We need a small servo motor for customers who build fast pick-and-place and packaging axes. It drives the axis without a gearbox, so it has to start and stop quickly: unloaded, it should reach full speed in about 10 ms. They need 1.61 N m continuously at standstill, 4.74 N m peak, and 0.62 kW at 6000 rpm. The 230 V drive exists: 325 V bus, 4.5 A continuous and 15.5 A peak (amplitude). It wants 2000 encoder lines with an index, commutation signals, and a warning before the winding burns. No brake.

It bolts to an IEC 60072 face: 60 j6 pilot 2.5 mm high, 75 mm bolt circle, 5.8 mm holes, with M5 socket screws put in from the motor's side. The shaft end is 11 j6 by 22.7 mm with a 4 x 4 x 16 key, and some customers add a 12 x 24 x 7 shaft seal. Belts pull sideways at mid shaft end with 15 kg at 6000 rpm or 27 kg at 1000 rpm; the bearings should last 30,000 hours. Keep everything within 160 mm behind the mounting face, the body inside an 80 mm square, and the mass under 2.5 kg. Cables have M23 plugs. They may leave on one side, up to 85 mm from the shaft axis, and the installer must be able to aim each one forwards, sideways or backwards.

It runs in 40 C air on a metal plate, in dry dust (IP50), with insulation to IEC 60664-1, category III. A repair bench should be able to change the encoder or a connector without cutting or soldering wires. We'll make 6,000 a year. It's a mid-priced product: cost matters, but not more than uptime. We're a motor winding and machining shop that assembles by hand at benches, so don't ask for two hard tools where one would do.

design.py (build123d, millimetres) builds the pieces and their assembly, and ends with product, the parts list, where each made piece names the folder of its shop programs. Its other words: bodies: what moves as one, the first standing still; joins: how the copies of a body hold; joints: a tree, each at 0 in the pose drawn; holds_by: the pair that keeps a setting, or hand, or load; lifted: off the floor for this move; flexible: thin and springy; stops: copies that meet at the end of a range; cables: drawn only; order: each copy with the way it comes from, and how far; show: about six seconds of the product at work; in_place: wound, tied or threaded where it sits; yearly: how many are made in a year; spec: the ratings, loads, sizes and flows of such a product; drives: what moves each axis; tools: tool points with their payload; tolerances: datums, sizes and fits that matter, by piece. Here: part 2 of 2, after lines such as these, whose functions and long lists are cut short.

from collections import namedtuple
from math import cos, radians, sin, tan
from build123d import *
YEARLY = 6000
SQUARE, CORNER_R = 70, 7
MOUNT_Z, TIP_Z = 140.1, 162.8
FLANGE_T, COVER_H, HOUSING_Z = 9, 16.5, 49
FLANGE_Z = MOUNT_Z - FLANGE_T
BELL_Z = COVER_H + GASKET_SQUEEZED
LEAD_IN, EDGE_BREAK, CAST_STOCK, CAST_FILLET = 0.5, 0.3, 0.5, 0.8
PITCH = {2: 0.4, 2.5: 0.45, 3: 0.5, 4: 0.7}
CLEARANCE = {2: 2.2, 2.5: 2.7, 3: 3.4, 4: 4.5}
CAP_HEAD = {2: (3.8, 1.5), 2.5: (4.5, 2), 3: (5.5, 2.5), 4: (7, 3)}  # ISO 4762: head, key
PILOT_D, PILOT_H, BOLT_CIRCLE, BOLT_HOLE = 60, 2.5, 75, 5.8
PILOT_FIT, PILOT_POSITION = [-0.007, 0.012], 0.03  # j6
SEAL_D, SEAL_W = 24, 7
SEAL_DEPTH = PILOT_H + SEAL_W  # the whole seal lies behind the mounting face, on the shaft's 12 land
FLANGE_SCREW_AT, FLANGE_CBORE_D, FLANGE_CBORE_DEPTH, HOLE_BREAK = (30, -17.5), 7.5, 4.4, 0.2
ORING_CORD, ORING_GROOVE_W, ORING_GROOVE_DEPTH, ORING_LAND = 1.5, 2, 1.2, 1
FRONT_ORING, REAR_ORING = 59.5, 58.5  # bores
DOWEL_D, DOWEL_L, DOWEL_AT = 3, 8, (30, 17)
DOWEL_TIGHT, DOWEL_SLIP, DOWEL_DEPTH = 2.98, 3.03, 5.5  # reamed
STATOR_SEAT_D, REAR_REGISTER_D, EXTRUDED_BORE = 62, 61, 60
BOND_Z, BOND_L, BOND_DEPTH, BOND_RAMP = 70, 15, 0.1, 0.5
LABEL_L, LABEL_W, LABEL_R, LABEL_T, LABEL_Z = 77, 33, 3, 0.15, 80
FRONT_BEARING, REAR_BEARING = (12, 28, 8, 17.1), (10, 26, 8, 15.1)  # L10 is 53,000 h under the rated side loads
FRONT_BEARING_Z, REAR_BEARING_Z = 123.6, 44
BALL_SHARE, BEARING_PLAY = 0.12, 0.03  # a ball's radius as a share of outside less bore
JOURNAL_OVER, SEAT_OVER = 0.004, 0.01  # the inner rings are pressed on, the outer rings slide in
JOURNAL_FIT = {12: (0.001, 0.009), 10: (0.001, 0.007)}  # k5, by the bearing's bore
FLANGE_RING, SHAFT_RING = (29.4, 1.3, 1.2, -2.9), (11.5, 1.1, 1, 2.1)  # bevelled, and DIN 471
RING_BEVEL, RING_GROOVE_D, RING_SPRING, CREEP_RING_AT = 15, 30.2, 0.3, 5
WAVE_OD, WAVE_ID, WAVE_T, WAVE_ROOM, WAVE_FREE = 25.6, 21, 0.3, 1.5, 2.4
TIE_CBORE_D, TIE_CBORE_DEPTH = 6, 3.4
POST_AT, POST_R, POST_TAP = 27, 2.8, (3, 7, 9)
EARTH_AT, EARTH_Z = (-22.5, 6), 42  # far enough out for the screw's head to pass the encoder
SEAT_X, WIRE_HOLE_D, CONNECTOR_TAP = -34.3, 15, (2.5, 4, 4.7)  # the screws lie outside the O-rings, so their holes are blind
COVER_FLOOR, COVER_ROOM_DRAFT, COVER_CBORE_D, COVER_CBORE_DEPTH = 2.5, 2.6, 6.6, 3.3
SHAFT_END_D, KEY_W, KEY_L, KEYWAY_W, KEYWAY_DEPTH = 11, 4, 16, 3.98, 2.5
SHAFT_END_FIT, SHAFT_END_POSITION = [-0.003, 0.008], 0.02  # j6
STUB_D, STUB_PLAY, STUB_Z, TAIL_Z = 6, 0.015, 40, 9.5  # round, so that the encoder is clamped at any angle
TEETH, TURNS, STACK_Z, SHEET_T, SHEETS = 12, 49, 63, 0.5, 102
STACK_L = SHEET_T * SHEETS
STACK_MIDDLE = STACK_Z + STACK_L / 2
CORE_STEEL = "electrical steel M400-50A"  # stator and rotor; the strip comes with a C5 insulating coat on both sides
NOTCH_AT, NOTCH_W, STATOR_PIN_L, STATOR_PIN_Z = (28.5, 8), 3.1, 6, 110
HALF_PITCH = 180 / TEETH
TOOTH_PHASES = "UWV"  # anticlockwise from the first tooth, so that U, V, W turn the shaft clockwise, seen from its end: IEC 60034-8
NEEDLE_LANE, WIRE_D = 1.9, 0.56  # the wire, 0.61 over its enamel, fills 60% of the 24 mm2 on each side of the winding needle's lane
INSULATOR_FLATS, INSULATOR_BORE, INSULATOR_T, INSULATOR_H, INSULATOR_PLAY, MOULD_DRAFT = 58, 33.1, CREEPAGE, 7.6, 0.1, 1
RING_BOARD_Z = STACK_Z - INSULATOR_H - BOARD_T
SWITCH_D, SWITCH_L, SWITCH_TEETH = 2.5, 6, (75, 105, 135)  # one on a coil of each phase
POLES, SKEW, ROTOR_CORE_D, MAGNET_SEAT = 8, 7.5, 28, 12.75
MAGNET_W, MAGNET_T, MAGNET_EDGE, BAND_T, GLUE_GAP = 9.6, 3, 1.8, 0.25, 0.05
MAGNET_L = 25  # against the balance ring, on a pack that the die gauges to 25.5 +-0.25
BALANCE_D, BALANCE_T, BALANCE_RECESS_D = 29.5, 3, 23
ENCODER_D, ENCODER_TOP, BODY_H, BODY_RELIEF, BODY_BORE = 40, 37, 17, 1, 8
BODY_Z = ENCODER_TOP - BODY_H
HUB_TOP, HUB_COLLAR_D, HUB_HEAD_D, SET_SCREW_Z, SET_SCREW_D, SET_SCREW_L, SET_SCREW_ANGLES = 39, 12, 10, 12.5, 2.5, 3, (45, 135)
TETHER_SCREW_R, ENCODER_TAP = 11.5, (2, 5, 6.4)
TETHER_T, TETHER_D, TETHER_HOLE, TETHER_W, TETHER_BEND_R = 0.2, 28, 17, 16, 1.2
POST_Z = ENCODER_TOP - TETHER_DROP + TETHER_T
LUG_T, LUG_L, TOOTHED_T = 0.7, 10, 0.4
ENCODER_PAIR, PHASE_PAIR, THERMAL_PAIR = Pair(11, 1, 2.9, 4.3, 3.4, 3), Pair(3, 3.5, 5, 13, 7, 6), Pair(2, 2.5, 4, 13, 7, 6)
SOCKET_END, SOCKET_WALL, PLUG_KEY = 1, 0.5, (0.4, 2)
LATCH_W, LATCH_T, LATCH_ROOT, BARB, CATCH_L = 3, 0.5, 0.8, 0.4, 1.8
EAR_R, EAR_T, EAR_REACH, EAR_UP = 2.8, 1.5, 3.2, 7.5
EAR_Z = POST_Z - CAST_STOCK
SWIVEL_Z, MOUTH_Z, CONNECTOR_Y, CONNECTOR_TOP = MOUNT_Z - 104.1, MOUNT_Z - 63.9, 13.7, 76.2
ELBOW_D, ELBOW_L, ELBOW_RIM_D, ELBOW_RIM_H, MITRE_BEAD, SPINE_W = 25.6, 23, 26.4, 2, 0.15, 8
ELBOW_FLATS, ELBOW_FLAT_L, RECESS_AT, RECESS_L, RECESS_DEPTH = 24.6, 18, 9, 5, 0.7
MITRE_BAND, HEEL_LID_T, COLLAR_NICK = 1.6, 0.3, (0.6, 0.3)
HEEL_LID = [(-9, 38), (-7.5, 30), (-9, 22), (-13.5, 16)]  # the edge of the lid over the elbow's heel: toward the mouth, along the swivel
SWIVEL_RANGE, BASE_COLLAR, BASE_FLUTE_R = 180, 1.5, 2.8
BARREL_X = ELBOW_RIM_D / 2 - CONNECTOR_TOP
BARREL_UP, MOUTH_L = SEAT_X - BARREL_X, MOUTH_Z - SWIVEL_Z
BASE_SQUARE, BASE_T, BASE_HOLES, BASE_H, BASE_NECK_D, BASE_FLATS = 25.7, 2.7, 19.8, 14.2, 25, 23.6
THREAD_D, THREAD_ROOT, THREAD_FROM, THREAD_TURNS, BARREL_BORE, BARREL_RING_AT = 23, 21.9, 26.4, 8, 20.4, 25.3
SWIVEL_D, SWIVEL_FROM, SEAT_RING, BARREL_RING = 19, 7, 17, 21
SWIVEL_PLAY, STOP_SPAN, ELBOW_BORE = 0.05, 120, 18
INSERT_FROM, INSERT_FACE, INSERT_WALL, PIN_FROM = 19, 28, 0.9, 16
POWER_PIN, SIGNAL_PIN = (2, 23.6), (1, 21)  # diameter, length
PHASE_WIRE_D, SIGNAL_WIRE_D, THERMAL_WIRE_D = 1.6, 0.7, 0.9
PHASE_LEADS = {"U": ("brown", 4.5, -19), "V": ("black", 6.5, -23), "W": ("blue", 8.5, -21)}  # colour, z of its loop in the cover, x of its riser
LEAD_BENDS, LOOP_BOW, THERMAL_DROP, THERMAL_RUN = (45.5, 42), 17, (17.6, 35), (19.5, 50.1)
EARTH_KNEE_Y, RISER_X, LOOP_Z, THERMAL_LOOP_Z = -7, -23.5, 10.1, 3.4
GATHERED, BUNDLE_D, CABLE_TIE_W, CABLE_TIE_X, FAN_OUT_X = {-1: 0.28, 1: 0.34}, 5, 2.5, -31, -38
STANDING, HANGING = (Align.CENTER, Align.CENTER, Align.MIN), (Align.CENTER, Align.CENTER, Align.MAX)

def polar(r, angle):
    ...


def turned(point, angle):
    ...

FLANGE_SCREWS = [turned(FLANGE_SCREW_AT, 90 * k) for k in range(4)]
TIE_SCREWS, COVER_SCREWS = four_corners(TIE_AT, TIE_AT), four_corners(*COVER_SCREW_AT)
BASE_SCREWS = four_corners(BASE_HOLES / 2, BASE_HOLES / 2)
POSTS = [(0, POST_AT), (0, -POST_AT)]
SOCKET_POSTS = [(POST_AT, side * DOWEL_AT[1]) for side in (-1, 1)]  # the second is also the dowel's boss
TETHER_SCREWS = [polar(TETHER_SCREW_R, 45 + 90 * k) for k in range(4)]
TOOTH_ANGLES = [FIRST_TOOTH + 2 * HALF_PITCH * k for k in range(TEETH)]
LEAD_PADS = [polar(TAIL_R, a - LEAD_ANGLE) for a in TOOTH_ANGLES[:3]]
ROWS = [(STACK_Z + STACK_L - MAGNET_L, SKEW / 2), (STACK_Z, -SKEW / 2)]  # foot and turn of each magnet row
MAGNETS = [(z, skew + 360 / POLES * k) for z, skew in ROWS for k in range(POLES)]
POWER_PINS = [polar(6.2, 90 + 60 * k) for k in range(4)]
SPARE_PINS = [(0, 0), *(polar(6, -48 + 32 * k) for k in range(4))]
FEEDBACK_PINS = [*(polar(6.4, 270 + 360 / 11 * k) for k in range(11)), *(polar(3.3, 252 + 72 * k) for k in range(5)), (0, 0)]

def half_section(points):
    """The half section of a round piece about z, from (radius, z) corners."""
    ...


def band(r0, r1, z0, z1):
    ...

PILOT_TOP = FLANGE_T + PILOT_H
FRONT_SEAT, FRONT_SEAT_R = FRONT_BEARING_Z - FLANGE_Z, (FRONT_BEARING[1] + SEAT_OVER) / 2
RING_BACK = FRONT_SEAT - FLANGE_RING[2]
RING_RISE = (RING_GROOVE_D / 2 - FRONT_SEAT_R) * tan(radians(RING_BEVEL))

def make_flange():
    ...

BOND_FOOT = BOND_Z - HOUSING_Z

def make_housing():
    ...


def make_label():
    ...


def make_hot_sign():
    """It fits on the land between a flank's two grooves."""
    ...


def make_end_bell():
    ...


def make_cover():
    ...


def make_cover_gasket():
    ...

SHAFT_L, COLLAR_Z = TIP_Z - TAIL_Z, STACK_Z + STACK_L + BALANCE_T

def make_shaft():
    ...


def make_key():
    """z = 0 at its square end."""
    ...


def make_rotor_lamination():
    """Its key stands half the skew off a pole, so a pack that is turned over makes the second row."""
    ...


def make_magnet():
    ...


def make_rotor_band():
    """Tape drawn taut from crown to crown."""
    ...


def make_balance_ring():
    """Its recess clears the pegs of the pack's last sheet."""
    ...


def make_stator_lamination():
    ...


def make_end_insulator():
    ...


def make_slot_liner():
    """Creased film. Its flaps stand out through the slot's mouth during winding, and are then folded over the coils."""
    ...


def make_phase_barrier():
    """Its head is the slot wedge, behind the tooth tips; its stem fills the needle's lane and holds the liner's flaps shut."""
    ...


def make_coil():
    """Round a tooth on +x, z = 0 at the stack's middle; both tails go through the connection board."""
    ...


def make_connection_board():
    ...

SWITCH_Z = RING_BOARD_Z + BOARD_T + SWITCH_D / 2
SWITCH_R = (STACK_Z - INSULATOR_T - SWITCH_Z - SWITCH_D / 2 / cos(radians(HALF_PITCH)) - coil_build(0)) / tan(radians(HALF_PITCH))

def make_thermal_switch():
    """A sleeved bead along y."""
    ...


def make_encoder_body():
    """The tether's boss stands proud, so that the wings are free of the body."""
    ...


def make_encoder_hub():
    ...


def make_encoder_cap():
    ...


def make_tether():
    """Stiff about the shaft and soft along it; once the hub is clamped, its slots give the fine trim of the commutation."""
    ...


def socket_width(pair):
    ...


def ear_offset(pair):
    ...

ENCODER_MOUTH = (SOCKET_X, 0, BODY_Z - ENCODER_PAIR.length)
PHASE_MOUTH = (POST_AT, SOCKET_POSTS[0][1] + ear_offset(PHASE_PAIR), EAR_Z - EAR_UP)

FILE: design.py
THERMAL_MOUTH = (POST_AT, SOCKET_POSTS[1][1] - ear_offset(THERMAL_PAIR), EAR_Z - EAR_UP)


def plug_outline(pair):
    """Its rib keys it."""
    with BuildSketch() as outline:
        Rectangle(pair.thick - 2 * SOCKET_WALL, socket_width(pair) - 2 * SOCKET_WALL)
        with Locations((pair.thick / 2 - SOCKET_WALL, 0)):
            Rectangle(*PLUG_KEY)
    return outline.sketch


def make_socket(pair, ear_side=0):
    face = -pair.thick / 2
    with BuildPart() as socket:
        Box(pair.thick, socket_width(pair), pair.length, align=STANDING)
        with BuildSketch(Plane.XZ):  # the catch
            Polygon((face, 0), (face, CATCH_L), (face - BARB, CATCH_L), align=None)
        extrude(amount=LATCH_W / 2, both=True)
        if ear_side:
            with BuildSketch(Plane.XY.offset(EAR_UP)):
                with Locations(Rot(0, 0, 90 * ear_side) * Pos(ear_offset(pair), 0)):
                    Circle(EAR_R)
                    Rectangle(EAR_REACH, pair.thick, align=(Align.MAX, Align.CENTER))
                    Circle(CLEARANCE[3] / 2, mode=Mode.SUBTRACT)
            extrude(amount=-EAR_T)
        extrude(plug_outline(pair), pair.nose, mode=Mode.SUBTRACT)
    return socket.part


def make_plug(pair):
    face, root = -pair.thick / 2, LATCH_ROOT - pair.out
    arm, tip = face - BARB, CATCH_L + LATCH_ROOT
    with BuildPart() as plug:
        Box(pair.thick, socket_width(pair), pair.out, align=HANGING)
        extrude(plug_outline(pair), pair.nose)
        with BuildSketch(Plane.XZ):  # the latch
            Polygon((face, -pair.out), (face, root), (arm, root), (arm, CATCH_L), (face, CATCH_L), (arm, tip), (arm - LATCH_T, tip), (arm - LATCH_T, -pair.out), align=None)
        extrude(amount=LATCH_W / 2, both=True)
    return plug.part


# ---------------------------------------------------------------- connectors

def connector_seat(side):
    """z out of the end bell along the swivel, x toward the mouth; side -1 is power, 1 is feedback."""
    return Pos(SEAT_X, side * CONNECTOR_Y, SWIVEL_Z) * Rot(0, -90, 0)


def barrel_foot(side):
    return Pos(BARREL_X, side * CONNECTOR_Y, SWIVEL_Z)


def stop_lug(start, span, play):
    """The lug on the elbow's spigot, or the track in which it swings."""
    with BuildPart() as lug:
        revolve(Rot(0, 0, start) * band(SWIVEL_D / 2 - 1, SWIVEL_D / 2 + 1 + play, SWIVEL_FROM + 1 - play, SWIVEL_FROM + 4 + play), Axis.Z, span)
    return lug.part


def make_connector_base(side):
    with BuildPart() as base:
        with BuildSketch():
            RectangleRounded(BASE_SQUARE, BASE_SQUARE, 3)
        extrude(amount=BASE_T)
        with Locations(Plane.XY.offset(BASE_T)):
            Cylinder(BASE_NECK_D / 2, BASE_H - BASE_T, align=STANDING)
            with PolarLocations(BASE_FLATS / 2 + 1, 2, 90):
                Box(2, BASE_SQUARE, BASE_H - BASE_T - BASE_COLLAR, align=STANDING, mode=Mode.SUBTRACT)
            with Locations(*BASE_SCREWS):  # flutes over the screws
                Cylinder(BASE_FLUTE_R, BASE_H, align=STANDING, mode=Mode.SUBTRACT)
        Hole(WIRE_HOLE_D / 2)
        revolve(band(0, SWIVEL_D / 2 + SWIVEL_PLAY, SWIVEL_FROM - SWIVEL_PLAY, BASE_H), Axis.Z, mode=Mode.SUBTRACT)
        add(stop_lug(-STOP_SPAN / 2 if side > 0 else -SWIVEL_RANGE - STOP_SPAN / 2, SWIVEL_RANGE + STOP_SPAN, SWIVEL_PLAY), mode=Mode.SUBTRACT)
        revolve(band(SEAT_RING / 2, SEAT_RING / 2 + ORING_GROOVE_W, 0, ORING_GROOVE_DEPTH), Axis.Z, mode=Mode.SUBTRACT)
        with Locations(*BASE_SCREWS):
            Cylinder(CLEARANCE[2.5] / 2, BASE_T, align=STANDING, mode=Mode.SUBTRACT)
    return base.part


def make_connector_elbow():
    """Two tubes mitred together, with a spine down the back, a lid over the heel, a band along the mitre and a flat with a recess on each side."""
    r, along = ELBOW_D / 2, Plane(origin=(0, 0, BARREL_UP), x_dir=(0, 0, -1), z_dir=(1, 0, 0))
    mitre = Plane(origin=(0, 0, BARREL_UP), x_dir=(1, 0, -1), z_dir=(1, 0, 1))
    with BuildPart() as upper:
        with Locations(along.offset(ELBOW_L)):
            Cylinder(r, ELBOW_L + ELBOW_D, align=HANGING)
            Cylinder(ELBOW_RIM_D / 2, ELBOW_RIM_H, align=HANGING)
        fillet([e for e in upper.edges().filter_by(GeomType.CIRCLE) if e.radius > r + 0.1], 0.35)
        split(bisect_by=mitre)
    with BuildPart() as lid:
        with BuildSketch(Plane.XZ):
            with BuildLine():
                Spline(HEEL_LID)
                Polyline(HEEL_LID[-1], (HEEL_LID[-1][0], BARREL_UP + ELBOW_D), HEEL_LID[0])
            make_face()
        extrude(amount=ELBOW_D, both=True)
        Cylinder(r + HEEL_LID_T, BARREL_UP + ELBOW_D, align=STANDING, mode=Mode.INTERSECT)
    with BuildPart() as elbow:
        with Locations((0, 0, BASE_H + SWIVEL_PLAY)):
            Cylinder(r, BARREL_UP + r, align=STANDING)
        fillet(elbow.edges().sort_by(Axis.Z)[0], CAST_FILLET)
        add(lid.part)
        split(bisect_by=mitre, keep=Keep.BOTTOM)
        add(upper.part)
        for side in (-1, 1):
            flank = Plane(origin=(0, side * ELBOW_FLATS / 2, BARREL_UP), x_dir=(1, 0, 0), z_dir=(0, side, 0))
            with Locations(flank):
                Box(2 * ELBOW_FLAT_L, ELBOW_D - 4, 2, align=STANDING, mode=Mode.SUBTRACT)
                with Locations((RECESS_AT, 0, -RECESS_DEPTH)):
                    Box(RECESS_L, r, 2, align=STANDING, mode=Mode.SUBTRACT)
        spine = ELBOW_RIM_D / 2 - 0.1
        with BuildSketch(Plane.XZ):
            Polygon((-spine, BASE_H + 1), (0, BASE_H + 1), (0, BARREL_UP), (ELBOW_L - 1, BARREL_UP), (ELBOW_L - 1, BARREL_UP + spine), (-spine, BARREL_UP + spine), align=None)
        extrude(amount=SPINE_W / 2, both=True)
        with BuildSketch(mitre):
            Ellipse((r + MITRE_BEAD) / cos(radians(45)), r + MITRE_BEAD)
        extrude(amount=MITRE_BAND, dir=(0, 0, -1))
        revolve(band(0, SWIVEL_D / 2, SWIVEL_FROM, BASE_H + 1), Axis.Z)
        add(stop_lug(-STOP_SPAN / 2, STOP_SPAN, 0))
        Cylinder(WIRE_HOLE_D / 2, BARREL_UP, align=STANDING, mode=Mode.SUBTRACT)
        with Locations(along):
            Sphere(ELBOW_BORE / 2, mode=Mode.SUBTRACT)
            Cylinder(ELBOW_BORE / 2, ELBOW_L, align=STANDING, mode=Mode.SUBTRACT)
            with Locations((0, 0, INSERT_FROM)):
                Cylinder(THREAD_ROOT / 2, ELBOW_L, align=STANDING, mode=Mode.SUBTRACT)
    return elbow.part


def make_connector_barrel():
    """M23 x 1 with three flats for a quick-lock nut; the crests are drawn as rings."""
    root, crest, bore = THREAD_ROOT / 2, THREAD_D / 2, BARREL_BORE / 2
    crests = [p for k in range(THREAD_TURNS) for p in ((root, THREAD_FROM + k), (crest, THREAD_FROM + k + 0.35), (crest, THREAD_FROM + k + 0.5), (root, THREAD_FROM + k + 0.85))]
    groove = (BARREL_RING_AT - ORING_GROOVE_W / 2, BARREL_RING_AT + ORING_GROOVE_W / 2)
    with BuildPart() as barrel:
        revolve(half_section([
            (ELBOW_BORE / 2, INSERT_FROM), (root, INSERT_FROM), (root, ELBOW_L), (crest, ELBOW_L), (crest, groove[0]), (BARREL_RING / 2, groove[0]),
            (BARREL_RING / 2, groove[1]), (root, groove[1]), *crests, (root, MOUTH_L - EDGE_BREAK), (root - EDGE_BREAK, MOUTH_L), (bore, MOUTH_L),
            (bore, INSERT_FACE - 1), (ELBOW_BORE / 2, INSERT_FACE - 1)]), Axis.Z)
        with Locations((0, 0, THREAD_FROM)), PolarLocations(root + 1.02, 3, 0):
            Box(2, THREAD_D, THREAD_TURNS, align=STANDING, mode=Mode.SUBTRACT)
        with Locations((0, 0, ELBOW_L)), PolarLocations(crest, 2, 90):
            Box(2 * COLLAR_NICK[1], COLLAR_NICK[0], groove[0] - ELBOW_L, align=STANDING, mode=Mode.SUBTRACT)
    return barrel.part


def make_insert(contacts):
    """It lines the mouth, with a rib that keys the plug; contacts: (places, pin)."""
    r, lip = BARREL_BORE / 2, MOUTH_L - 0.2
    with BuildPart() as insert:
        revolve(half_section([(0, INSERT_FROM), (ELBOW_BORE / 2, INSERT_FROM), (ELBOW_BORE / 2, INSERT_FACE - 1), (r, INSERT_FACE - 1), (r, lip),
                              (r - INSERT_WALL, lip), (r - INSERT_WALL, INSERT_FACE), (0, INSERT_FACE)]), Axis.Z)
        with Locations((r - INSERT_WALL, 0, INSERT_FACE)):
            Box(1.2, 1.6, lip - INSERT_FACE - 1, align=STANDING)
        for places, (d, _) in contacts:
            with Locations(*places):
                Cylinder(d / 2, INSERT_FACE, align=STANDING, mode=Mode.SUBTRACT)
    return insert.part


def make_pin(d, length):
    with BuildPart() as pin:
        Cylinder(d / 2, length, align=STANDING)
        fillet(pin.edges().sort_by(Axis.Z)[-1], 0.45 * d)
        Cylinder(d / 2 + 0.4, INSERT_FROM - PIN_FROM, align=STANDING)  # crimp barrel
    return pin.part


# ---------------------------------------------------------------- standard parts

def make_inner_ring(bore, outside, width, shoulder):
    with BuildPart() as ring:
        revolve(band(bore / 2, shoulder / 2, 0, width), Axis.Z)
        chamfer(ring.edges().filter_by(GeomType.CIRCLE).group_by(SortBy.RADIUS)[0], EDGE_BREAK)
        with Locations((0, 0, width / 2)):
            Torus((bore + outside) / 4, BALL_SHARE * (outside - bore) + BEARING_PLAY, mode=Mode.SUBTRACT)
    return ring.part


def make_outer_ring(bore, outside, width, shoulder):
    """With its balls and shields."""
    land = (outside - shoulder + bore) / 2
    with BuildPart() as ring:
        revolve(band(land, outside / 2, 0, width), Axis.Z)
        chamfer(ring.edges().filter_by(GeomType.CIRCLE).group_by(SortBy.RADIUS)[-1], EDGE_BREAK)
        revolve(band(shoulder / 2 + BEARING_PLAY, land, EDGE_BREAK, width - EDGE_BREAK), Axis.Z)
        with Locations((0, 0, width / 2)):
            Torus((bore + outside) / 4, BALL_SHARE * (outside - bore))
    return ring.part


def make_retaining_ring(seated_d, groove_w, thickness, width):
    r = seated_d / 2
    with BuildPart() as ring:
        with BuildSketch():
            Circle(max(r, r + width))
            Circle(min(r, r + width), mode=Mode.SUBTRACT)
            with Locations((r, 0)):
                Rectangle(r, abs(width) / 2 if width > 0 else 0.4 * r, mode=Mode.SUBTRACT)
            with Locations(*[polar(r + 0.9 * width, side * (20 if width > 0 else 22)) for side in (-1, 1)]):
                Circle(0.6 * abs(width))
                Circle(0.33 * abs(width), mode=Mode.SUBTRACT)
        extrude(amount=thickness)
    return ring.part


def make_bevelled_ring():
    """Sprung open, so that it stands into the groove's bevel that it presses."""
    seated_d, *section = FLANGE_RING
    toe, rim = FRONT_SEAT_R + RING_SPRING, RING_GROOVE_D / 2 + RING_SPRING
    with BuildPart() as ring:
        add(make_retaining_ring(seated_d + 2 * RING_SPRING, *section))
        revolve(half_section([(toe, 0), (rim, 0), (rim, RING_RISE)]), Axis.Z, mode=Mode.SUBTRACT)
    return ring.part


def make_wave_washer():
    """Three waves at their free height, which stands into the bearing and the floor that they press."""
    rise = (WAVE_FREE - WAVE_T) / 2
    rims = [Edge.make_spline([Vector(*polar(d / 2, a), rise * (1 - cos(radians(3 * a)))) for a in range(0, 360, 10)], periodic=True) for d in (WAVE_ID, WAVE_OD)]
    with BuildPart() as washer:
        add(Solid.extrude(Face.make_surface_from_curves(*rims), (0, 0, WAVE_T)))
    return washer.part


def make_oring(bore):
    with BuildPart() as ring:
        Torus((bore + ORING_CORD) / 2, ORING_CORD / 2)
    return ring.part


def make_cap_screw(d, length):
    head, key = CAP_HEAD[d]
    with BuildPart() as screw:
        Cylinder(head / 2, d, align=STANDING)
        Cylinder(d / 2, length, align=HANGING)
        rims = screw.edges().filter_by(GeomType.CIRCLE).sort_by(Axis.Z)
        chamfer([rims[0], rims[-1]], d / 10)
        with BuildSketch(Plane.XY.offset(d)):
            RegularPolygon(key / 2, 6, major_radius=False)
        extrude(amount=-0.55 * d, mode=Mode.SUBTRACT)
    return screw.part


def make_set_screw():
    with BuildPart() as screw:
        Cylinder(SET_SCREW_D / 2, SET_SCREW_L, align=HANGING)
        chamfer(screw.edges().sort_by(Axis.Z)[0], EDGE_BREAK)
        with BuildSketch():
            RegularPolygon(1.3 / 2, 6, major_radius=False)
        extrude(amount=-1.2, mode=Mode.SUBTRACT)
    return screw.part


def make_dowel(length):
    with BuildPart() as dowel:
        Cylinder(DOWEL_D / 2, length, align=STANDING)
        chamfer(dowel.edges().filter_by(GeomType.CIRCLE), EDGE_BREAK)
    return dowel.part


def make_earth_lug():
    with BuildPart() as lug:
        with BuildSketch():
            Circle(2.8)
            Rectangle(LUG_L, 2, align=(Align.MAX, Align.CENTER))
            Circle(1.6, mode=Mode.SUBTRACT)
        extrude(amount=LUG_T)
        with Locations(Pos(-LUG_L, 0, 0) * Rot(0, 90, 0)):
            Cylinder(1.4, 4.5, align=STANDING)
    return lug.part


def make_cable_tie():
    with BuildPart() as tie:
        revolve(band(BUNDLE_D / 2, BUNDLE_D / 2 + 1, 0, CABLE_TIE_W), Axis.Z)
        with Locations((BUNDLE_D / 2 + 2, 0, CABLE_TIE_W / 2)):
            Box(3.2, 4, 4.4)
    return tie.part


def make_toothed_washer():
    with BuildPart() as washer:
        with BuildSketch():
            Circle(3)
            Circle(1.6, mode=Mode.SUBTRACT)
            with PolarLocations(3, 8):
                Rectangle(1.4, 0.8, mode=Mode.SUBTRACT)
        extrude(amount=TOOTHED_T)
    return washer.part


# ---------------------------------------------------------------- wiring

def wire(d, colour, corners, last_body="frame"):
    """A wire through corners, each rounded to over three diameters; its last bend and its end lie in last_body."""
    points = [Vector(p) for p in corners]
    ways = [(b - a).normalized() for a, b in zip(points, points[1:])]
    stations = [(points[0], ways[0])]
    for corner, before, after in zip(points[1:], ways, ways[1:]):
        back = max(3.5 * d * tan(radians(before.get_angle(after)) / 2), d)
        stations += [(corner - before * back, before), (corner + after * back, after)]
    stations.append((points[-1], ways[-1]))
    bodies = ["frame"] * (len(stations) - 3) + [last_body] * 3
    return {"d": d, "finish": f"{colour} plastic", "through": [[body, list(p), list(way)] for body, (p, way) in zip(bodies, stations)]}


def lane(side, pin, x):
    """Where the wire to a pin lies in the tied bundle, which twists along the swivel's axis."""
    return x, side * CONNECTOR_Y + GATHERED[side] * pin[1], SWIVEL_Z + GATHERED[side] * pin[0]


def to_pin(side, pin, d, colour, start, entry_x):
    x, y = BARREL_X + pin[0], side * CONNECTOR_Y + pin[1]
    entry, fan = lane(side, pin, entry_x), lane(side, pin, FAN_OUT_X)
    return wire(d, colour, [*start, entry, fan, (x, y, fan[2]), (x, y, SWIVEL_Z + PIN_FROM)], "power elbow" if side < 0 else "feedback elbow")


EARTH_LUG_Z = EARTH_Z - TOOTHED_T - LUG_T
# The feedback pin and the colour of each way of the encoder's plug
HARNESS = {"A+": (1, "black"), "A-": (2, "white"), "B+": (3, "green"), "B-": (4, "white"), "Z+": (5, "brown"), "Z-": (6, "white"),
           "+5V": (9, "red"), "GND": (10, "black"), "S1": (15, "blue"), "S2": (16, "yellow"), "S3": (17, "orange")}


def plug_ways(pair, mouth):
    """For each way: its place, and the heights at which its wires leave the socket and the plug."""
    x, y, z = mouth
    return [((x, y + (k - (pair.ways - 1) / 2) * pair.pitch), z + pair.length, z - pair.out) for k in range(pair.ways)]


def switch_lead(tooth, out):
    """A point on a thermal switch's axis."""
    return *turned((SWITCH_R, out), tooth), SWITCH_Z


def phase_wiring():
    cables, pins = [], dict(zip(PHASE_LEADS, POWER_PINS))
    for phase, pad, (at, top, back) in zip(TOOTH_PHASES, LEAD_PADS, plug_ways(PHASE_PAIR, PHASE_MOUTH)):
        pin, (colour, low, entry) = pins[phase], PHASE_LEADS[phase]
        cables.append(wire(PHASE_WIRE_D, colour, [(*pad, RING_BOARD_Z), (*pad, LEAD_BENDS[0]), (*at, LEAD_BENDS[1]), (*at, top)]))
        cables.append(to_pin(-1, pin, PHASE_WIRE_D, colour, [(*at, back), (*at, low), (0, -LOOP_BOW, low), (*lane(-1, pin, entry)[:2], low)], entry))
    earth = [(EARTH_AT[0], y, EARTH_LUG_Z) for y in (EARTH_AT[1] - LUG_L, EARTH_KNEE_Y)]
    return [*cables, to_pin(-1, POWER_PINS[3], PHASE_WIRE_D, "green", earth, EARTH_AT[0])]


def thermal_wiring():
    end, meet, (run_r, run_z) = SWITCH_L / 2, SWITCH_R * tan(radians(HALF_PITCH)), THERMAL_RUN
    cables = [wire(THERMAL_WIRE_D, "grey", [switch_lead(a, end), switch_lead(a, meet), switch_lead(b, -end)]) for a, b in zip(SWITCH_TEETH, SWITCH_TEETH[1:])]
    way_back = [(*polar(run_r, a), run_z) for a in SWITCH_TEETH[::-1]]
    ends = ((SWITCH_TEETH[0], -1, []), (SWITCH_TEETH[-1], 1, way_back))
    for k, ((tooth, side, run), (at, top, back)) in enumerate(zip(ends, plug_ways(THERMAL_PAIR, THERMAL_MOUTH))):
        drop, window = polar(THERMAL_DROP[0], tooth + side * THERMAL_DROP[1]), (SWITCH_R, at[1])
        cables.append(wire(THERMAL_WIRE_D, "grey", [switch_lead(tooth, side * end), switch_lead(tooth, side * meet), (*drop, SWITCH_Z), (*drop, run_z), *run,
                                                    (*window, run_z), (*window, LEAD_BENDS[1] + 2), (*at, LEAD_BENDS[1] - 1), (*at, top)]))
        pin, low = FEEDBACK_PINS[12 + k], THERMAL_LOOP_Z + k
        cables.append(to_pin(1, pin, SIGNAL_WIRE_D, "grey", [(*at, back), (*at, low), (0, LOOP_BOW, low), (*lane(1, pin, RISER_X)[:2], low)], RISER_X))
    return cables


def encoder_wiring():
    cables = []
    for k, ((number, colour), (at, _, back)) in enumerate(zip(HARNESS.values(), plug_ways(ENCODER_PAIR, ENCODER_MOUTH)[::-1])):
        pin, low = FEEDBACK_PINS[number - 1], LOOP_Z - k / 2
        riser = lane(1, pin, RISER_X + GATHERED[1] * pin[0])
        cables.append(to_pin(1, pin, SIGNAL_WIRE_D, colour, [(*at, back), (*at, low), (*riser[:2], low)], riser[0]))
    return cables


if __name__ == "__main__":
    OVER = Rot(180, 0, 0)
    stator_sheet, rotor_sheet = make_stator_lamination(), make_rotor_lamination()
    insulator, liner, barrier, coil = make_end_insulator(), make_slot_liner(), make_phase_barrier(), make_coil()
    magnet, rotor_band, balance_ring, dowel = make_magnet(), make_rotor_band(), make_balance_ring(), make_dowel(DOWEL_L)
    elbow, barrel, cable_tie = make_connector_elbow(), make_connector_barrel(), make_cable_tie()
    power_pin, signal_pin = make_pin(*POWER_PIN), make_pin(*SIGNAL_PIN)
    seat_ring, barrel_ring = make_oring(SEAT_RING), make_oring(BARREL_RING)
    flange_screw, tie_screw, cover_screw = make_cap_screw(4, 12), make_cap_screw(3, 35), make_cap_screw(3, 20)
    base_screw, short_screw = make_cap_screw(2.5, 6), make_cap_screw(3, 6)
    tether_screw, set_screw, thermal_switch = make_cap_screw(2, 4), make_set_screw(), make_thermal_switch()
    hot_sign = make_hot_sign()
    oring_at = ORING_LAND + ORING_GROOVE_W / 2
    assembly = Compound(children=[
        Pos(0, 0, HOUSING_Z) * make_housing(),  # Housing-1
        Pos(0, 0, FLANGE_Z) * make_flange(),  # Flange-1
        Pos(0, 0, BELL_Z) * make_end_bell(),  # End bell-1
        Pos(0, 0, 0) * make_cover(),  # Cover-1
        Pos(0, 0, COVER_H) * make_cover_gasket(),  # Cover gasket-1
        Pos(SQUARE / 2, 0, LABEL_Z) * Rot(0, 90, 0) * make_label(),  # Label-1
        *[Rot(0, 0, turn) * Pos(0, -SQUARE / 2, LABEL_Z) * Rot(90, 0, 0) * hot_sign for turn in (0, 180)],  # Hot sign
        Pos(0, 0, FLANGE_Z - oring_at) * make_oring(FRONT_ORING),  # Front O-ring-1
        Pos(0, 0, HOUSING_Z + oring_at) * make_oring(REAR_ORING),  # Rear O-ring-1
        Pos(*DOWEL_AT, FLANGE_Z - DOWEL_L / 2) * dowel,  # Dowel-1
        Pos(*DOWEL_AT, HOUSING_Z - DOWEL_L / 2) * dowel,  # Dowel-2
        *[Pos(*at, MOUNT_Z - FLANGE_CBORE_DEPTH) * flange_screw for at in FLANGE_SCREWS],  # Flange screw
        *[Pos(*at, BELL_Z + TIE_CBORE_DEPTH) * OVER * tie_screw for at in TIE_SCREWS],  # Tie screw
        *[Pos(*at, COVER_CBORE_DEPTH) * OVER * cover_screw for at in COVER_SCREWS],  # Cover screw
        *[Pos(0, 0, STACK_Z + k * SHEET_T) * stator_sheet for k in range(SHEETS)],  # Stator lamination
        Pos(*NOTCH_AT, STATOR_PIN_Z) * Rot(0, 90, 0) * make_dowel(STATOR_PIN_L),  # Stator pin-1
        Pos(0, 0, STACK_Z) * OVER * insulator,  # End insulator-1
        Pos(0, 0, STACK_Z + STACK_L) * insulator,  # End insulator-2
        *[Pos(0, 0, STACK_Z - INSULATOR_T) * Rot(0, 0, a - HALF_PITCH) * liner for a in TOOTH_ANGLES],  # Slot liner
        *[Pos(0, 0, STACK_Z - INSULATOR_T) * Rot(0, 0, a - HALF_PITCH) * barrier for a in TOOTH_ANGLES],  # Phase barrier
        *[Pos(0, 0, STACK_MIDDLE) * Rot(0, 0, a) * coil for a in TOOTH_ANGLES],  # Stator coil
        Pos(0, 0, RING_BOARD_Z) * make_connection_board(),  # Connection board-1
        *[Rot(0, 0, a) * Pos(SWITCH_R, 0, SWITCH_Z) * thermal_switch for a in SWITCH_TEETH],  # Thermal switch
        Pos(0, 0, TAIL_Z) * make_shaft(),  # Shaft-1
        Pos(KEYWAY_DEPTH - SHAFT_END_D / 2, 0, TIP_Z) * make_key(),  # Key-1
        *[Pos(0, 0, STACK_Z + STACK_L - k * SHEET_T) * (Pos(0, 0, -SHEET_T) if k < SHEETS / 2 else OVER) * rotor_sheet for k in range(SHEETS)],  # Rotor lamination
        *[Rot(0, 0, a) * Pos(MAGNET_SEAT, 0, z) * magnet for z, a in MAGNETS],  # Rotor magnet
        *[Pos(0, 0, z) * Rot(0, 0, a) * rotor_band for z, a in ROWS],  # Rotor band
        Pos(0, 0, COLLAR_Z) * OVER * balance_ring,  # Balance ring-1
        Pos(0, 0, STACK_Z - BALANCE_T) * balance_ring,  # Balance ring-2
        Pos(0, 0, FRONT_BEARING_Z) * make_inner_ring(*FRONT_BEARING),  # Front bearing inner-1
        Pos(0, 0, FRONT_BEARING_Z) * make_outer_ring(*FRONT_BEARING),  # Front bearing outer-1
        Pos(0, 0, FRONT_BEARING_Z + CREEP_RING_AT) * make_oring(FRONT_BEARING[1]),  # Bearing O-ring-1
        Pos(0, 0, FLANGE_Z + RING_BACK) * make_bevelled_ring(),  # Flange circlip-1
        Pos(0, 0, FRONT_BEARING_Z + FRONT_BEARING[2]) * make_retaining_ring(*SHAFT_RING),  # Shaft circlip-1
        Pos(0, 0, REAR_BEARING_Z) * make_inner_ring(*REAR_BEARING),  # Rear bearing inner-1
        Pos(0, 0, REAR_BEARING_Z) * make_outer_ring(*REAR_BEARING),  # Rear bearing outer-1
        Pos(0, 0, REAR_BEARING_Z - (WAVE_ROOM + WAVE_FREE) / 2) * make_wave_washer(),  # Wave washer-1
        Pos(0, 0, BODY_Z) * make_encoder_body(),  # Encoder body-1
        Pos(0, 0, TAIL_Z) * make_encoder_hub(),  # Encoder hub-1
        Pos(0, 0, BODY_Z) * OVER * make_encoder_cap(),  # Encoder cap-1
        *[Rot(0, 0, a) * Pos((STUB_D - STUB_PLAY) / 2 + SET_SCREW_L, 0, SET_SCREW_Z) * Rot(0, 90, 0) * set_screw for a in SET_SCREW_ANGLES],  # Set screw
        Pos(ENCODER_MOUTH) * make_socket(ENCODER_PAIR),  # Encoder socket-1
        Pos(ENCODER_MOUTH) * make_plug(ENCODER_PAIR),  # Encoder plug-1
        Pos(PHASE_MOUTH) * make_socket(PHASE_PAIR, -1),  # Phase socket-1
        Pos(PHASE_MOUTH) * make_plug(PHASE_PAIR),  # Phase plug-1
        Pos(THERMAL_MOUTH) * make_socket(THERMAL_PAIR, 1),  # Thermal socket-1
        Pos(THERMAL_MOUTH) * make_plug(THERMAL_PAIR),  # Thermal plug-1
        *[Pos(*at, EAR_Z - EAR_T) * OVER * short_screw for at in SOCKET_POSTS],  # Ear screw
        Pos(0, 0, ENCODER_TOP) * make_tether(),  # Tether-1
        *[Pos(*at, ENCODER_TOP + TETHER_T) * tether_screw for at in TETHER_SCREWS],  # Tether screw
        *[Pos(*at, POST_Z - TETHER_T) * OVER * short_screw for at in POSTS],  # Post screw
        Pos(*EARTH_AT, EARTH_Z - TOOTHED_T) * make_toothed_washer(),  # Toothed washer-1
        Pos(*EARTH_AT, EARTH_LUG_Z) * Rot(0, 0, 90) * make_earth_lug(),  # Earth lug-1
        Pos(*EARTH_AT, EARTH_LUG_Z) * OVER * short_screw,  # Earth screw-1
        *[Pos(CABLE_TIE_X - SEAT_X, 0, 0) * connector_seat(side) * cable_tie for side in (-1, 1)],  # Cable tie
        connector_seat(-1) * make_connector_base(-1),  # Power base-1
        connector_seat(-1) * elbow,  # Power elbow-1
        barrel_foot(-1) * barrel,  # Power barrel-1

        barrel_foot(-1) * make_insert([(POWER_PINS, POWER_PIN), (SPARE_PINS, SIGNAL_PIN)]),  # Power insert-1
        *[barrel_foot(-1) * Pos(*at, PIN_FROM) * power_pin for at in POWER_PINS],  # Power pin
        *[barrel_foot(-1) * Pos(*at, PIN_FROM) * signal_pin for at in SPARE_PINS],  # Spare pin
        connector_seat(1) * make_connector_base(1),  # Feedback base-1
        connector_seat(1) * elbow,  # Feedback elbow-1
        barrel_foot(1) * barrel,  # Feedback barrel-1
        barrel_foot(1) * make_insert([(FEEDBACK_PINS, SIGNAL_PIN)]),  # Feedback insert-1
        *[barrel_foot(1) * Pos(*at, PIN_FROM) * signal_pin for at in FEEDBACK_PINS],  # Feedback pin
        *[barrel_foot(side) * Pos(0, 0, BARREL_RING_AT) * barrel_ring for side in (-1, 1)],  # Barrel O-ring
        *[connector_seat(side) * Pos(0, 0, ORING_GROOVE_DEPTH / 2) * seat_ring for side in (-1, 1)],  # Seat O-ring
        *[connector_seat(side) * Pos(*at, BASE_T) * base_screw for side in (-1, 1) for at in BASE_SCREWS],  # Connector screw
    ])


def copies(name, last, first=1):
    return [f"{name}-{k}" for k in range(first, last + 1)]


def put(names, way, travel):
    return {"put": [names] if isinstance(names, str) else names, "from": way, "travel": travel}


def pack(name, sheets, way):
    """The die stakes each sheet onto the one before, so a pack leaves the press whole."""
    return {"group": name, "steps": [{"put": sheets[:1]}, *[put(sheet, way, 2) for sheet in sheets[1:]]]}


def base_screw_steps(first):
    """A connector's screws go into their flutes from the side; the elbow is swung clear to drive the front pair."""
    return [{"put": [f"Connector screw-{first + k}"], "path": [[-8.2, 0, 0], [0, 0, 5 * x]]} for k, (x, _) in enumerate(BASE_SCREWS)]


FRONT, REAR, CONNECTOR_SIDE, LABEL_SIDE = [0, 0, 1], [0, 0, -1], [-1, 0, 0], [1, 0, 0]
STATOR_SHEETS, ROTOR_SHEETS = copies("Stator lamination", SHEETS), copies("Rotor lamination", SHEETS)
FRONT_PACK, REAR_PACK = ROTOR_SHEETS[:SHEETS // 2], ROTOR_SHEETS[SHEETS // 2:]
BONDED_SHEETS = [sheet for k, sheet in enumerate(STATOR_SHEETS) if BOND_Z <= STACK_Z + k * SHEET_T < BOND_Z + BOND_L]
SWITCHES = copies("Thermal switch", len(SWITCH_TEETH))
COILS, LINERS, BARRIERS = copies("Stator coil", TEETH), copies("Slot liner", TEETH), copies("Phase barrier", TEETH)
ROTOR_MAGNETS = copies("Rotor magnet", 2 * POLES)
POWER_ELBOW = ["Power elbow-1", "Power barrel-1", "Power insert-1", *copies("Power pin", len(POWER_PINS)), *copies("Spare pin", len(SPARE_PINS))]
FEEDBACK_ELBOW = ["Feedback elbow-1", "Feedback barrel-1", "Feedback insert-1", *copies("Feedback pin", len(FEEDBACK_PINS))]
POWER_UNIT = "M23 rotatable right-angle power connector, 9 pins, 630 V 28 A"
FEEDBACK_UNIT = "M23 rotatable right-angle signal connector, 17 pins, 125 V 3.6 A"
ENCODER_UNIT = "hollow-shaft optical servo encoder 40 x 22, bore 6, 2000 lines, index, 8-pole commutation, RS-422, 5 V 0.25 A, 120 C"
BLACK = "#1c1c1e paint"

product = {
    "name": "Rotary servo motor, frame 75, 0.62 kW",
    "yearly": YEARLY,
    "pieces": {
        "Housing": {"folder": "housing", "material": "aluminium 6063-T6", "finish": BLACK},
        "Flange": {"folder": "flange", "material": "aluminium 6061-T6", "finish": "aluminium"},
        "End bell": {"folder": "end_bell", "material": "aluminium A380", "finish": BLACK},
        "Cover": {"folder": "cover", "material": "aluminium A380", "finish": BLACK},
        "Cover gasket": {"folder": "cover_gasket", "material": "rubber FKM", "finish": "black rubber"},
        "Label": {"folder": "label", "material": "PET", "finish": "white plastic"},
        "Shaft": {"folder": "shaft", "material": "alloy steel 42CrMo4", "finish": "steel"},
        "Stator lamination": {"folder": "stator_lamination", "material": CORE_STEEL, "finish": "steel"},
        "Rotor lamination": {"folder": "rotor_lamination", "material": CORE_STEEL, "finish": "steel"},
        "End insulator": {"folder": "end_insulator", "material": "PPS-GF40", "finish": "#e8e2cf plastic"},
        "Slot liner": {"folder": "slot_liner", "material": "PPSU", "finish": "white plastic", "flexible": True},
        "Phase barrier": {"folder": "phase_barrier", "material": "PPSU", "finish": "white plastic"},
        "Connection board": {"folder": "connection_board", "material": "FR4", "finish": "green plastic"},
        "Balance ring": {"folder": "balance_ring", "material": "brass C360", "finish": "brass"},
        "Tether": {"folder": "tether", "material": "stainless spring steel 301", "finish": "stainless steel"},
        "Stator coil": {"bought": f"enamelled copper winding wire {WIRE_D} mm, class H, {TURNS} turns", "material": "copper", "finish": "copper", "grams": 14},
        "Rotor magnet": {"bought": f"NdFeB N42SH crowned magnet {MAGNET_L} x {MAGNET_W} x {MAGNET_T}", "material": "NdFeB", "finish": "nickel", "grams": 4.7},
        "Rotor band": {"bought": "resin-impregnated glass banding tape 0.25 mm", "material": "glass fibre", "finish": "#cfcaa4 plastic", "grams": 1.2},
        "Thermal switch": {"bought": "PTC thermal switch, one bead of a DIN 44082 triple, 140 C, 30 V, sleeve and leads with reinforced insulation for 4 kV",
                           "finish": "white plastic", "grams": 0.2},
        "Key": {"bought": "parallel key DIN 6885 AB 4 x 4 x 16", "material": "steel C45", "finish": "steel", "grams": 2},
        "Hot sign": {"bought": "hot-surface warning sign ISO 7010 W017, 15 mm, self-adhesive polyester for 120 C", "material": "PET", "finish": "yellow plastic"},
        # Shielded bearings with C3 clearance and high-temperature grease; balls and shields are drawn on the outer ring
        "Front bearing inner": {"bought": "BEARING 6001", "grade": "2Z/C3"},
        "Front bearing outer": {"bought": "BEARING 6001", "grade": "2Z/C3"},
        "Rear bearing inner": {"bought": "BEARING 6000", "grade": "2Z/C3"},
        "Rear bearing outer": {"bought": "BEARING 6000", "grade": "2Z/C3"},
        "Flange circlip": {"bought": "bevelled bore circlip 28 x 1.2, 15 degrees", "material": "spring steel", "finish": "blackened steel", "flexible": True},
        "Shaft circlip": {"bought": "circlip DIN 471 12 x 1", "material": "spring steel", "finish": "blackened steel", "flexible": True},
        "Wave washer": {"bought": f"wave spring washer for a 26 mm bearing, 37 N at {WAVE_ROOM} mm", "material": "spring steel", "finish": "blackened steel", "flexible": True},
        "Front O-ring": {"bought": f"ORING {FRONT_ORING}x{ORING_CORD}", "material": "rubber FKM"},
        "Rear O-ring": {"bought": f"ORING {REAR_ORING}x{ORING_CORD}", "material": "rubber FKM"},
        "Bearing O-ring": {"bought": f"ORING {FRONT_BEARING[1]}x{ORING_CORD}", "material": "rubber FKM"},
        "Seat O-ring": {"bought": f"ORING {SEAT_RING}x{ORING_CORD}", "material": "rubber FKM"},
        "Barrel O-ring": {"bought": f"ORING {BARREL_RING}x{ORING_CORD}", "material": "rubber FKM"},
        # The encoder comes sealed, aligned and tested; its preloaded bearings, disc, collimated lamp and board aren't drawn
        "Encoder body": {"bought": ENCODER_UNIT, "material": "aluminium 6061-T6", "finish": "aluminium", "grams": 46,
                         "threads": [{"male": False, "d": 2, "pitch": PITCH[2], "from": [*at, BODY_H], "to": [*at, BODY_H - ENCODER_TAP[1]]} for at in TETHER_SCREWS]},
        "Encoder hub": {"bought": ENCODER_UNIT, "material": "stainless steel 303", "finish": "stainless steel", "grams": 14,
                        "threads": [{"male": False, "d": SET_SCREW_D, "pitch": PITCH[SET_SCREW_D], "from": [*polar(HUB_COLLAR_D / 2, a), SET_SCREW_Z - TAIL_Z],
                                     "to": [*polar(STUB_D / 2 - EDGE_BREAK, a), SET_SCREW_Z - TAIL_Z]} for a in SET_SCREW_ANGLES]},
        "Encoder cap": {"bought": ENCODER_UNIT, "material": "PBT-GF30", "finish": "black plastic", "grams": 3},
        "Encoder socket": {"bought": ENCODER_UNIT, "material": "PBT-GF30 V0", "finish": "#e8e2cf plastic", "grams": 0.3},
        "Encoder plug": {"bought": "keyed latching crimp plug, 11 ways, pitch 1, 50 V 1 A, 125 C", "material": "PA46", "finish": "white plastic", "grams": 0.3},
        "Phase socket": {"bought": "keyed crimp socket with screw ear, 3 ways, pitch 3.5, 600 V 16 A, 125 C", "material": "PA46", "finish": "black plastic", "grams": 1.6},
        "Phase plug": {"bought": "keyed latching crimp plug, 3 ways, pitch 3.5, 600 V 16 A, 125 C", "material": "PA46", "finish": "black plastic", "grams": 1.4},
        "Thermal socket": {"bought": "keyed crimp socket with screw ear, 2 ways, pitch 2.5, 250 V 3 A, 125 C", "material": "PA46", "finish": "blue plastic", "grams": 0.6},
        "Thermal plug": {"bought": "keyed latching crimp plug, 2 ways, pitch 2.5, 250 V 3 A, 125 C", "material": "PA46", "finish": "blue plastic", "grams": 0.5},
        "Earth lug": {"bought": "crimp ring terminal M3, 0.75 mm2", "material": "copper", "finish": "tin", "grams": 0.35},
        "Cable tie": {"bought": "cable tie 2.5 mm, heat stabilised", "material": "PA6", "finish": "white plastic"},
        "Toothed washer": {"bought": "toothed lock washer DIN 6797 A 3.2", "material": "spring steel", "finish": "zinc steel"},
        "Power base": {"bought": POWER_UNIT, "material": "zinc", "finish": BLACK, "grams": 20},
        "Power elbow": {"bought": POWER_UNIT, "material": "zinc", "finish": BLACK, "grams": 45},
        "Power barrel": {"bought": POWER_UNIT, "material": "brass C360", "finish": "nickel", "grams": 12},
        "Power insert": {"bought": POWER_UNIT, "material": "PA6", "finish": "#7a1f1a plastic", "grams": 4},
        "Power pin": {"bought": POWER_UNIT, "material": "brass C360", "finish": "gold", "grams": 0.7},
        "Spare pin": {"bought": POWER_UNIT, "material": "brass C360", "finish": "gold", "grams": 0.2},
        "Feedback base": {"bought": FEEDBACK_UNIT, "material": "zinc", "finish": BLACK, "grams": 20},
        "Feedback elbow": {"bought": FEEDBACK_UNIT, "material": "zinc", "finish": BLACK, "grams": 45},
        "Feedback barrel": {"bought": FEEDBACK_UNIT, "material": "brass C360", "finish": "nickel", "grams": 12},
        "Feedback insert": {"bought": FEEDBACK_UNIT, "material": "PA6", "finish": "#5c5238 plastic", "grams": 4},
        "Feedback pin": {"bought": FEEDBACK_UNIT, "material": "brass C360", "finish": "gold", "grams": 0.2},
        "Dowel": {"bought": f"ISO2338 {DOWEL_D}x{DOWEL_L}"},
        "Stator pin": {"bought": f"ISO2338 {DOWEL_D}x{STATOR_PIN_L}"},
        # The earth screw is locked by its toothed washer, all other screws by a threadlocker that isn't drawn
        "Flange screw": {"bought": "ISO4762 M4x12", "finish": "zinc steel"},
        "Tie screw": {"bought": "ISO4762 M3x35"},
        "Cover screw": {"bought": "ISO4762 M3x20"},
        "Connector screw": {"bought": "ISO4762 M2.5x6"},
        "Post screw": {"bought": "ISO4762 M3x6"},
        "Earth screw": {"bought": "ISO4762 M3x6", "finish": "zinc steel"},
        "Tether screw": {"bought": "ISO4762 M2x4"},
        "Ear screw": {"bought": "ISO4762 M3x6"},
        "Set screw": {"bought": f"ISO4026 M{SET_SCREW_D}x{SET_SCREW_L}"},
    },
    "bodies": {
        "frame": ["Housing-1"],
        "rotor": ["Shaft-1", "Key-1", *ROTOR_SHEETS, *ROTOR_MAGNETS, *copies("Rotor band", 2), *copies("Balance ring", 2), "Front bearing inner-1",
                  "Rear bearing inner-1", "Shaft circlip-1", "Encoder hub-1", *copies("Set screw", 2)],
        "power elbow": [*POWER_ELBOW, "Barrel O-ring-1"],
        "feedback elbow": [*FEEDBACK_ELBOW, "Barrel O-ring-2"],
    },
    "joins": [
        *[[a, b, "glue"] for a, b in zip(STATOR_SHEETS, STATOR_SHEETS[1:])],
        # The band holds a one-part epoxy for 180 C. It is spread on the cold pack and cured at 150 C, so the housing squeezes it at every working temperature.
        *[[sheet, "Housing-1", "glue" if sheet in BONDED_SHEETS else "press"] for sheet in STATOR_SHEETS],
        ["End insulator-1", STATOR_SHEETS[0], "glue"],
        ["End insulator-2", STATOR_SHEETS[-1], "glue"],
        *[[name, liner, "glue"] for names in (COILS, BARRIERS) for name, liner in zip(names, LINERS)],
        *[[coil, insulator, "glue"] for coil in COILS for insulator in copies("End insulator", 2)],
        *[[coil, "Connection board-1", "solder"] for coil in COILS],
        *[[name, COILS[TOOTH_ANGLES.index(a)], "glue"] for name, a in zip(SWITCHES, SWITCH_TEETH)],
        *[[sheet, "Shaft-1", "glue"] for sheet in ROTOR_SHEETS],
        *[[a, b, "glue"] for a, b in zip(ROTOR_SHEETS, ROTOR_SHEETS[1:])],
        ["Balance ring-1", ROTOR_SHEETS[0], "glue"],
        ["Balance ring-2", ROTOR_SHEETS[-1], "glue"],
        # A magnet's main bond is 240 mm2 of epoxy on its pack; only those to its ring and band are listed
        *[[name, f"{other}-{k // POLES + 1}", "glue"] for k, name in enumerate(ROTOR_MAGNETS) for other in ("Balance ring", "Rotor band")],
        *[[name, "Shaft-1", "press"] for name in ("Balance ring-1", "Balance ring-2", "Key-1", "Front bearing inner-1", "Rear bearing inner-1")],
        *[[name, "Housing-1", "press"] for name in (*copies("Dowel", 2), "Stator pin-1")],
        *[[f"{kind} plug-1", f"{kind} socket-1", "snap"] for kind in ("Encoder", "Phase", "Thermal")],
        ["Flange circlip-1", "Flange-1", "snap"],
        ["Label-1", "Housing-1", "glue"],
        *[[name, "Housing-1", "glue"] for name in copies("Hot sign", 2)],
    ],
    "joints": [
        {"name": "shaft", "type": "hinge", "on": "frame", "moves": "rotor", "at": [0, 0, FRONT_BEARING_Z], "axis": FRONT},
        {"name": "power swivel", "type": "hinge", "on": "frame", "moves": "power elbow", "at": [SEAT_X - BASE_H, -CONNECTOR_Y, SWIVEL_Z], "axis": [1, 0, 0],
         "range": [0, SWIVEL_RANGE], "holds_by": ["Power base-1", "Power elbow-1"], "lifted": True},
        {"name": "feedback swivel", "type": "hinge", "on": "frame", "moves": "feedback elbow", "at": [SEAT_X - BASE_H, CONNECTOR_Y, SWIVEL_Z], "axis": [-1, 0, 0],
         "range": [0, SWIVEL_RANGE], "holds_by": ["Feedback base-1", "Feedback elbow-1"], "lifted": True},
    ],
    "stops": [{"joint": f"{kind.lower()} swivel", "at": at, "between": [f"{kind} elbow-1", f"{kind} base-1"]} for kind in ("Power", "Feedback") for at in (0, SWIVEL_RANGE)],
    "drives": [{"joint": "shaft", "by": ["Stator coil-1", "Rotor magnet-5"], "rated": 1.61, "peak": 4.74, "speed": 36000, "brake": False}],
    "tools": [{"on": "Shaft-1", "at": [0, 0, (MOUNT_Z + TIP_Z) / 2], "payload_kg": 15}],  # the radial load allowed at 6000 rpm
    # The drive stands in its own cabinet, with the fuses, the I2t limit that guards a jam, and the stop circuit that cuts the phases. There is no brake and no fan.
    # Phases U, V, W: 230 V from the drive's 325 V bus, 4.5 A, 15.5 A peak. Power pins A, B, C, 0.75 mm2 leads, phase plug, connection board, coils, star.
    # Earth: power pin D, 0.75 mm2 lead, ring lug on its own screw in the end bell.
    # Encoder, through its plug: 5 V, 0.25 A from the drive on feedback pins 9 and 10; A, B and index pairs on 1 to 6; commutation S1 to S3 on 15 to 17.
    # As the shaft turns clockwise, seen from its end, A leads B and S1 to S3 follow U, V, W.
    # Three thermal switches in series: the drive's fault input, 24 V 10 mA at most, feedback pins 13 and 14, thermal plug. Nothing of this circuit is bare in the stator.
    "cables": [*phase_wiring(), *thermal_wiring(), *encoder_wiring()],
    "order": [
        {"group": "stator", "steps": [
            pack("stator pack", STATOR_SHEETS, FRONT),
            {"put": ["@stator pack"]},
            put("End insulator-1", REAR, 10),
            put("End insulator-2", FRONT, 10),
            put(LINERS, FRONT, 70),
            *[{"put": [coil], "in_place": "wound"} for coil in COILS],
            put(BARRIERS, FRONT, 70),
            put(SWITCHES, REAR, 10),
            put("Connection board-1", REAR, 15)]},  # soldered; the stator is then tested, vacuum varnished and cured
        {"group": "front end", "steps": [
            {"put": ["Flange-1"]},
            put("Bearing O-ring-1", REAR, 15),
            put(["Front bearing outer-1", "Front bearing inner-1"], REAR, 20),
            put("Flange circlip-1", REAR, 10),
            put("Front O-ring-1", REAR, 15)]},
        {"group": "rotor", "steps": [
            {"put": ["Shaft-1"]},
            put("Balance ring-1", REAR, 115),
            pack("front pack", FRONT_PACK, REAR),
            put("@front pack", REAR, 110),
            pack("rear pack", REAR_PACK, REAR),
            put("@rear pack", REAR, 85),
            put("Balance ring-2", REAR, 60),
            *[put(name, [*polar(1, a), 0], 10) for name, (_, a) in zip(ROTOR_MAGNETS, MAGNETS)],
            *[{"put": [tape], "in_place": "wound"} for tape in copies("Rotor band", 2)],
            put(["Rear bearing inner-1", "Rear bearing outer-1"], REAR, 50),
            put("@front end", FRONT, 50),
            put("Shaft circlip-1", FRONT, 35)]},
        {"group": "encoder", "steps": [
            {"put": ["Encoder body-1", "Encoder hub-1", "Encoder cap-1", "Encoder socket-1"]},
            put("Tether-1", FRONT, 15),
            put(copies("Tether screw", 4), FRONT, 10)]},
        {"group": "rear end", "steps": [{"put": ["End bell-1"]}, put("Rear O-ring-1", FRONT, 10)]},
        {"put": ["Housing-1"]},
        put("Stator pin-1", LABEL_SIDE, 10),
        put("@stator", FRONT, 85),
        put("Dowel-1", FRONT, 10),
        put("Dowel-2", REAR, 10),
        put("@rear end", REAR, 15),  # its window passes over the stator's two sockets
        put(copies("Tie screw", 4), REAR, 45),
        put("Wave washer-1", FRONT, 100),
        put("@rotor", FRONT, 130),
        put(copies("Flange screw", 4), FRONT, 20),
        put(["Phase socket-1", "Thermal socket-1"], REAR, 30),
        put(copies("Ear screw", 2), REAR, 30),
        put(copies("Seat O-ring", 2), CONNECTOR_SIDE, 10),
        # Each connector is wired on the bench; its plugs and the earth lug go in ahead of it through the wire hole.
        put(["Power base-1", *POWER_ELBOW], CONNECTOR_SIDE, 20),
        *base_screw_steps(1),
        put(["Feedback base-1", *FEEDBACK_ELBOW], CONNECTOR_SIDE, 50),
        *base_screw_steps(5),
        put(copies("Barrel O-ring", 2), FRONT, 20),
        put("Toothed washer-1", REAR, 35),
        put("Earth lug-1", REAR, 35),
        put("Earth screw-1", REAR, 40),
        put("@encoder", REAR, 35),
        put(copies("Post screw", 2), REAR, 30),
        # Direct current locks the rotor with its key toward the connectors; the hub is turned on the stub to its index, and clamped.
        *[put(name, [*polar(1, a), 0], 10) for name, a in zip(copies("Set screw", 2), SET_SCREW_ANGLES)],
        put(["Encoder plug-1", "Phase plug-1", "Thermal plug-1"], REAR, 15),
        {"put": copies("Cable tie", 2), "in_place": "tied"},
        put("Cover gasket-1", REAR, 15),
        put("Cover-1", REAR, 20),
        put(copies("Cover screw", 4), REAR, 30),
        put("Key-1", CONNECTOR_SIDE, 10),
        put("Label-1", LABEL_SIDE, 5),
        put("Hot sign-1", [0, -1, 0], 5),
        put("Hot sign-2", [0, 1, 0], 5),
    ],
    "show": [
        {"move": {"shaft": 90}, "seconds": 0.6},
        {"move": {"shaft": 180}, "seconds": 0.6},
        {"move": {"shaft": -180}, "seconds": 1},
        {"move": {"power swivel": 90, "feedback swivel": 90}, "seconds": 1},
        {"move": {"power swivel": 0, "feedback swivel": 0}, "seconds": 1},
        {"move": {"shaft": 1080}, "seconds": 2.4, "steady": True},
    ],
    "tolerances": {
        # The faces that the user's machine, shaft seal and coupling fit, and the bearings' journals
        "Flange": {"features": [{"at": [PILOT_D / 2, 0, FLANGE_T + PILOT_H / 2], "size": PILOT_FIT, "position": PILOT_POSITION},
                                {"at": [SEAL_D / 2, 0, PILOT_TOP - SEAL_DEPTH / 2], "size": "H8"}]},
        "Shaft": {"features": [{"at": [SHAFT_END_D / 2, 0, SHAFT_L - KEY_L], "size": SHAFT_END_FIT, "position": SHAFT_END_POSITION},
                               *[{"at": [(bore + JOURNAL_OVER) / 2, 0, z + width / 2 - TAIL_Z], "size": [limit - JOURNAL_OVER for limit in JOURNAL_FIT[bore]]}
                                 for (bore, _, width, _), z in ((FRONT_BEARING, FRONT_BEARING_Z), (REAR_BEARING, REAR_BEARING_Z))]]},
        # The stator's seat locates; the band for the epoxy needs no close size.
        "Housing": {"datums": [[SQUARE / 2 - 1, 0, 0], [0, STATOR_SEAT_D / 2, STATOR_PIN_Z - HOUSING_Z], [SQUARE / 2 - 1, NOTCH_AT[1], STATOR_PIN_Z - HOUSING_Z + DOWEL_TIGHT / 2]],
                    "features": [{"at": [0, STATOR_SEAT_D / 2 + BOND_DEPTH, BOND_FOOT + BOND_L / 2], "size": "H9"}]},
    },
    "spec": {
        "grams": 2100,
        "size": [CONNECTOR_TOP + SQUARE / 2, SQUARE, TIP_Z],
        "mates": [["Flange-1", f"PCD {BOLT_CIRCLE}"]],
        "volts": 230,
        "watts": 620,
        "ip": 50,
        "loads": [{"on": "Shaft-1", "newtons": 265, "way": [1, 0, 0], "at": [0, 0, (MOUNT_Z + TIP_Z) / 2]}, {"joint": "shaft", "newton_metres": 4.74}],
    },
}
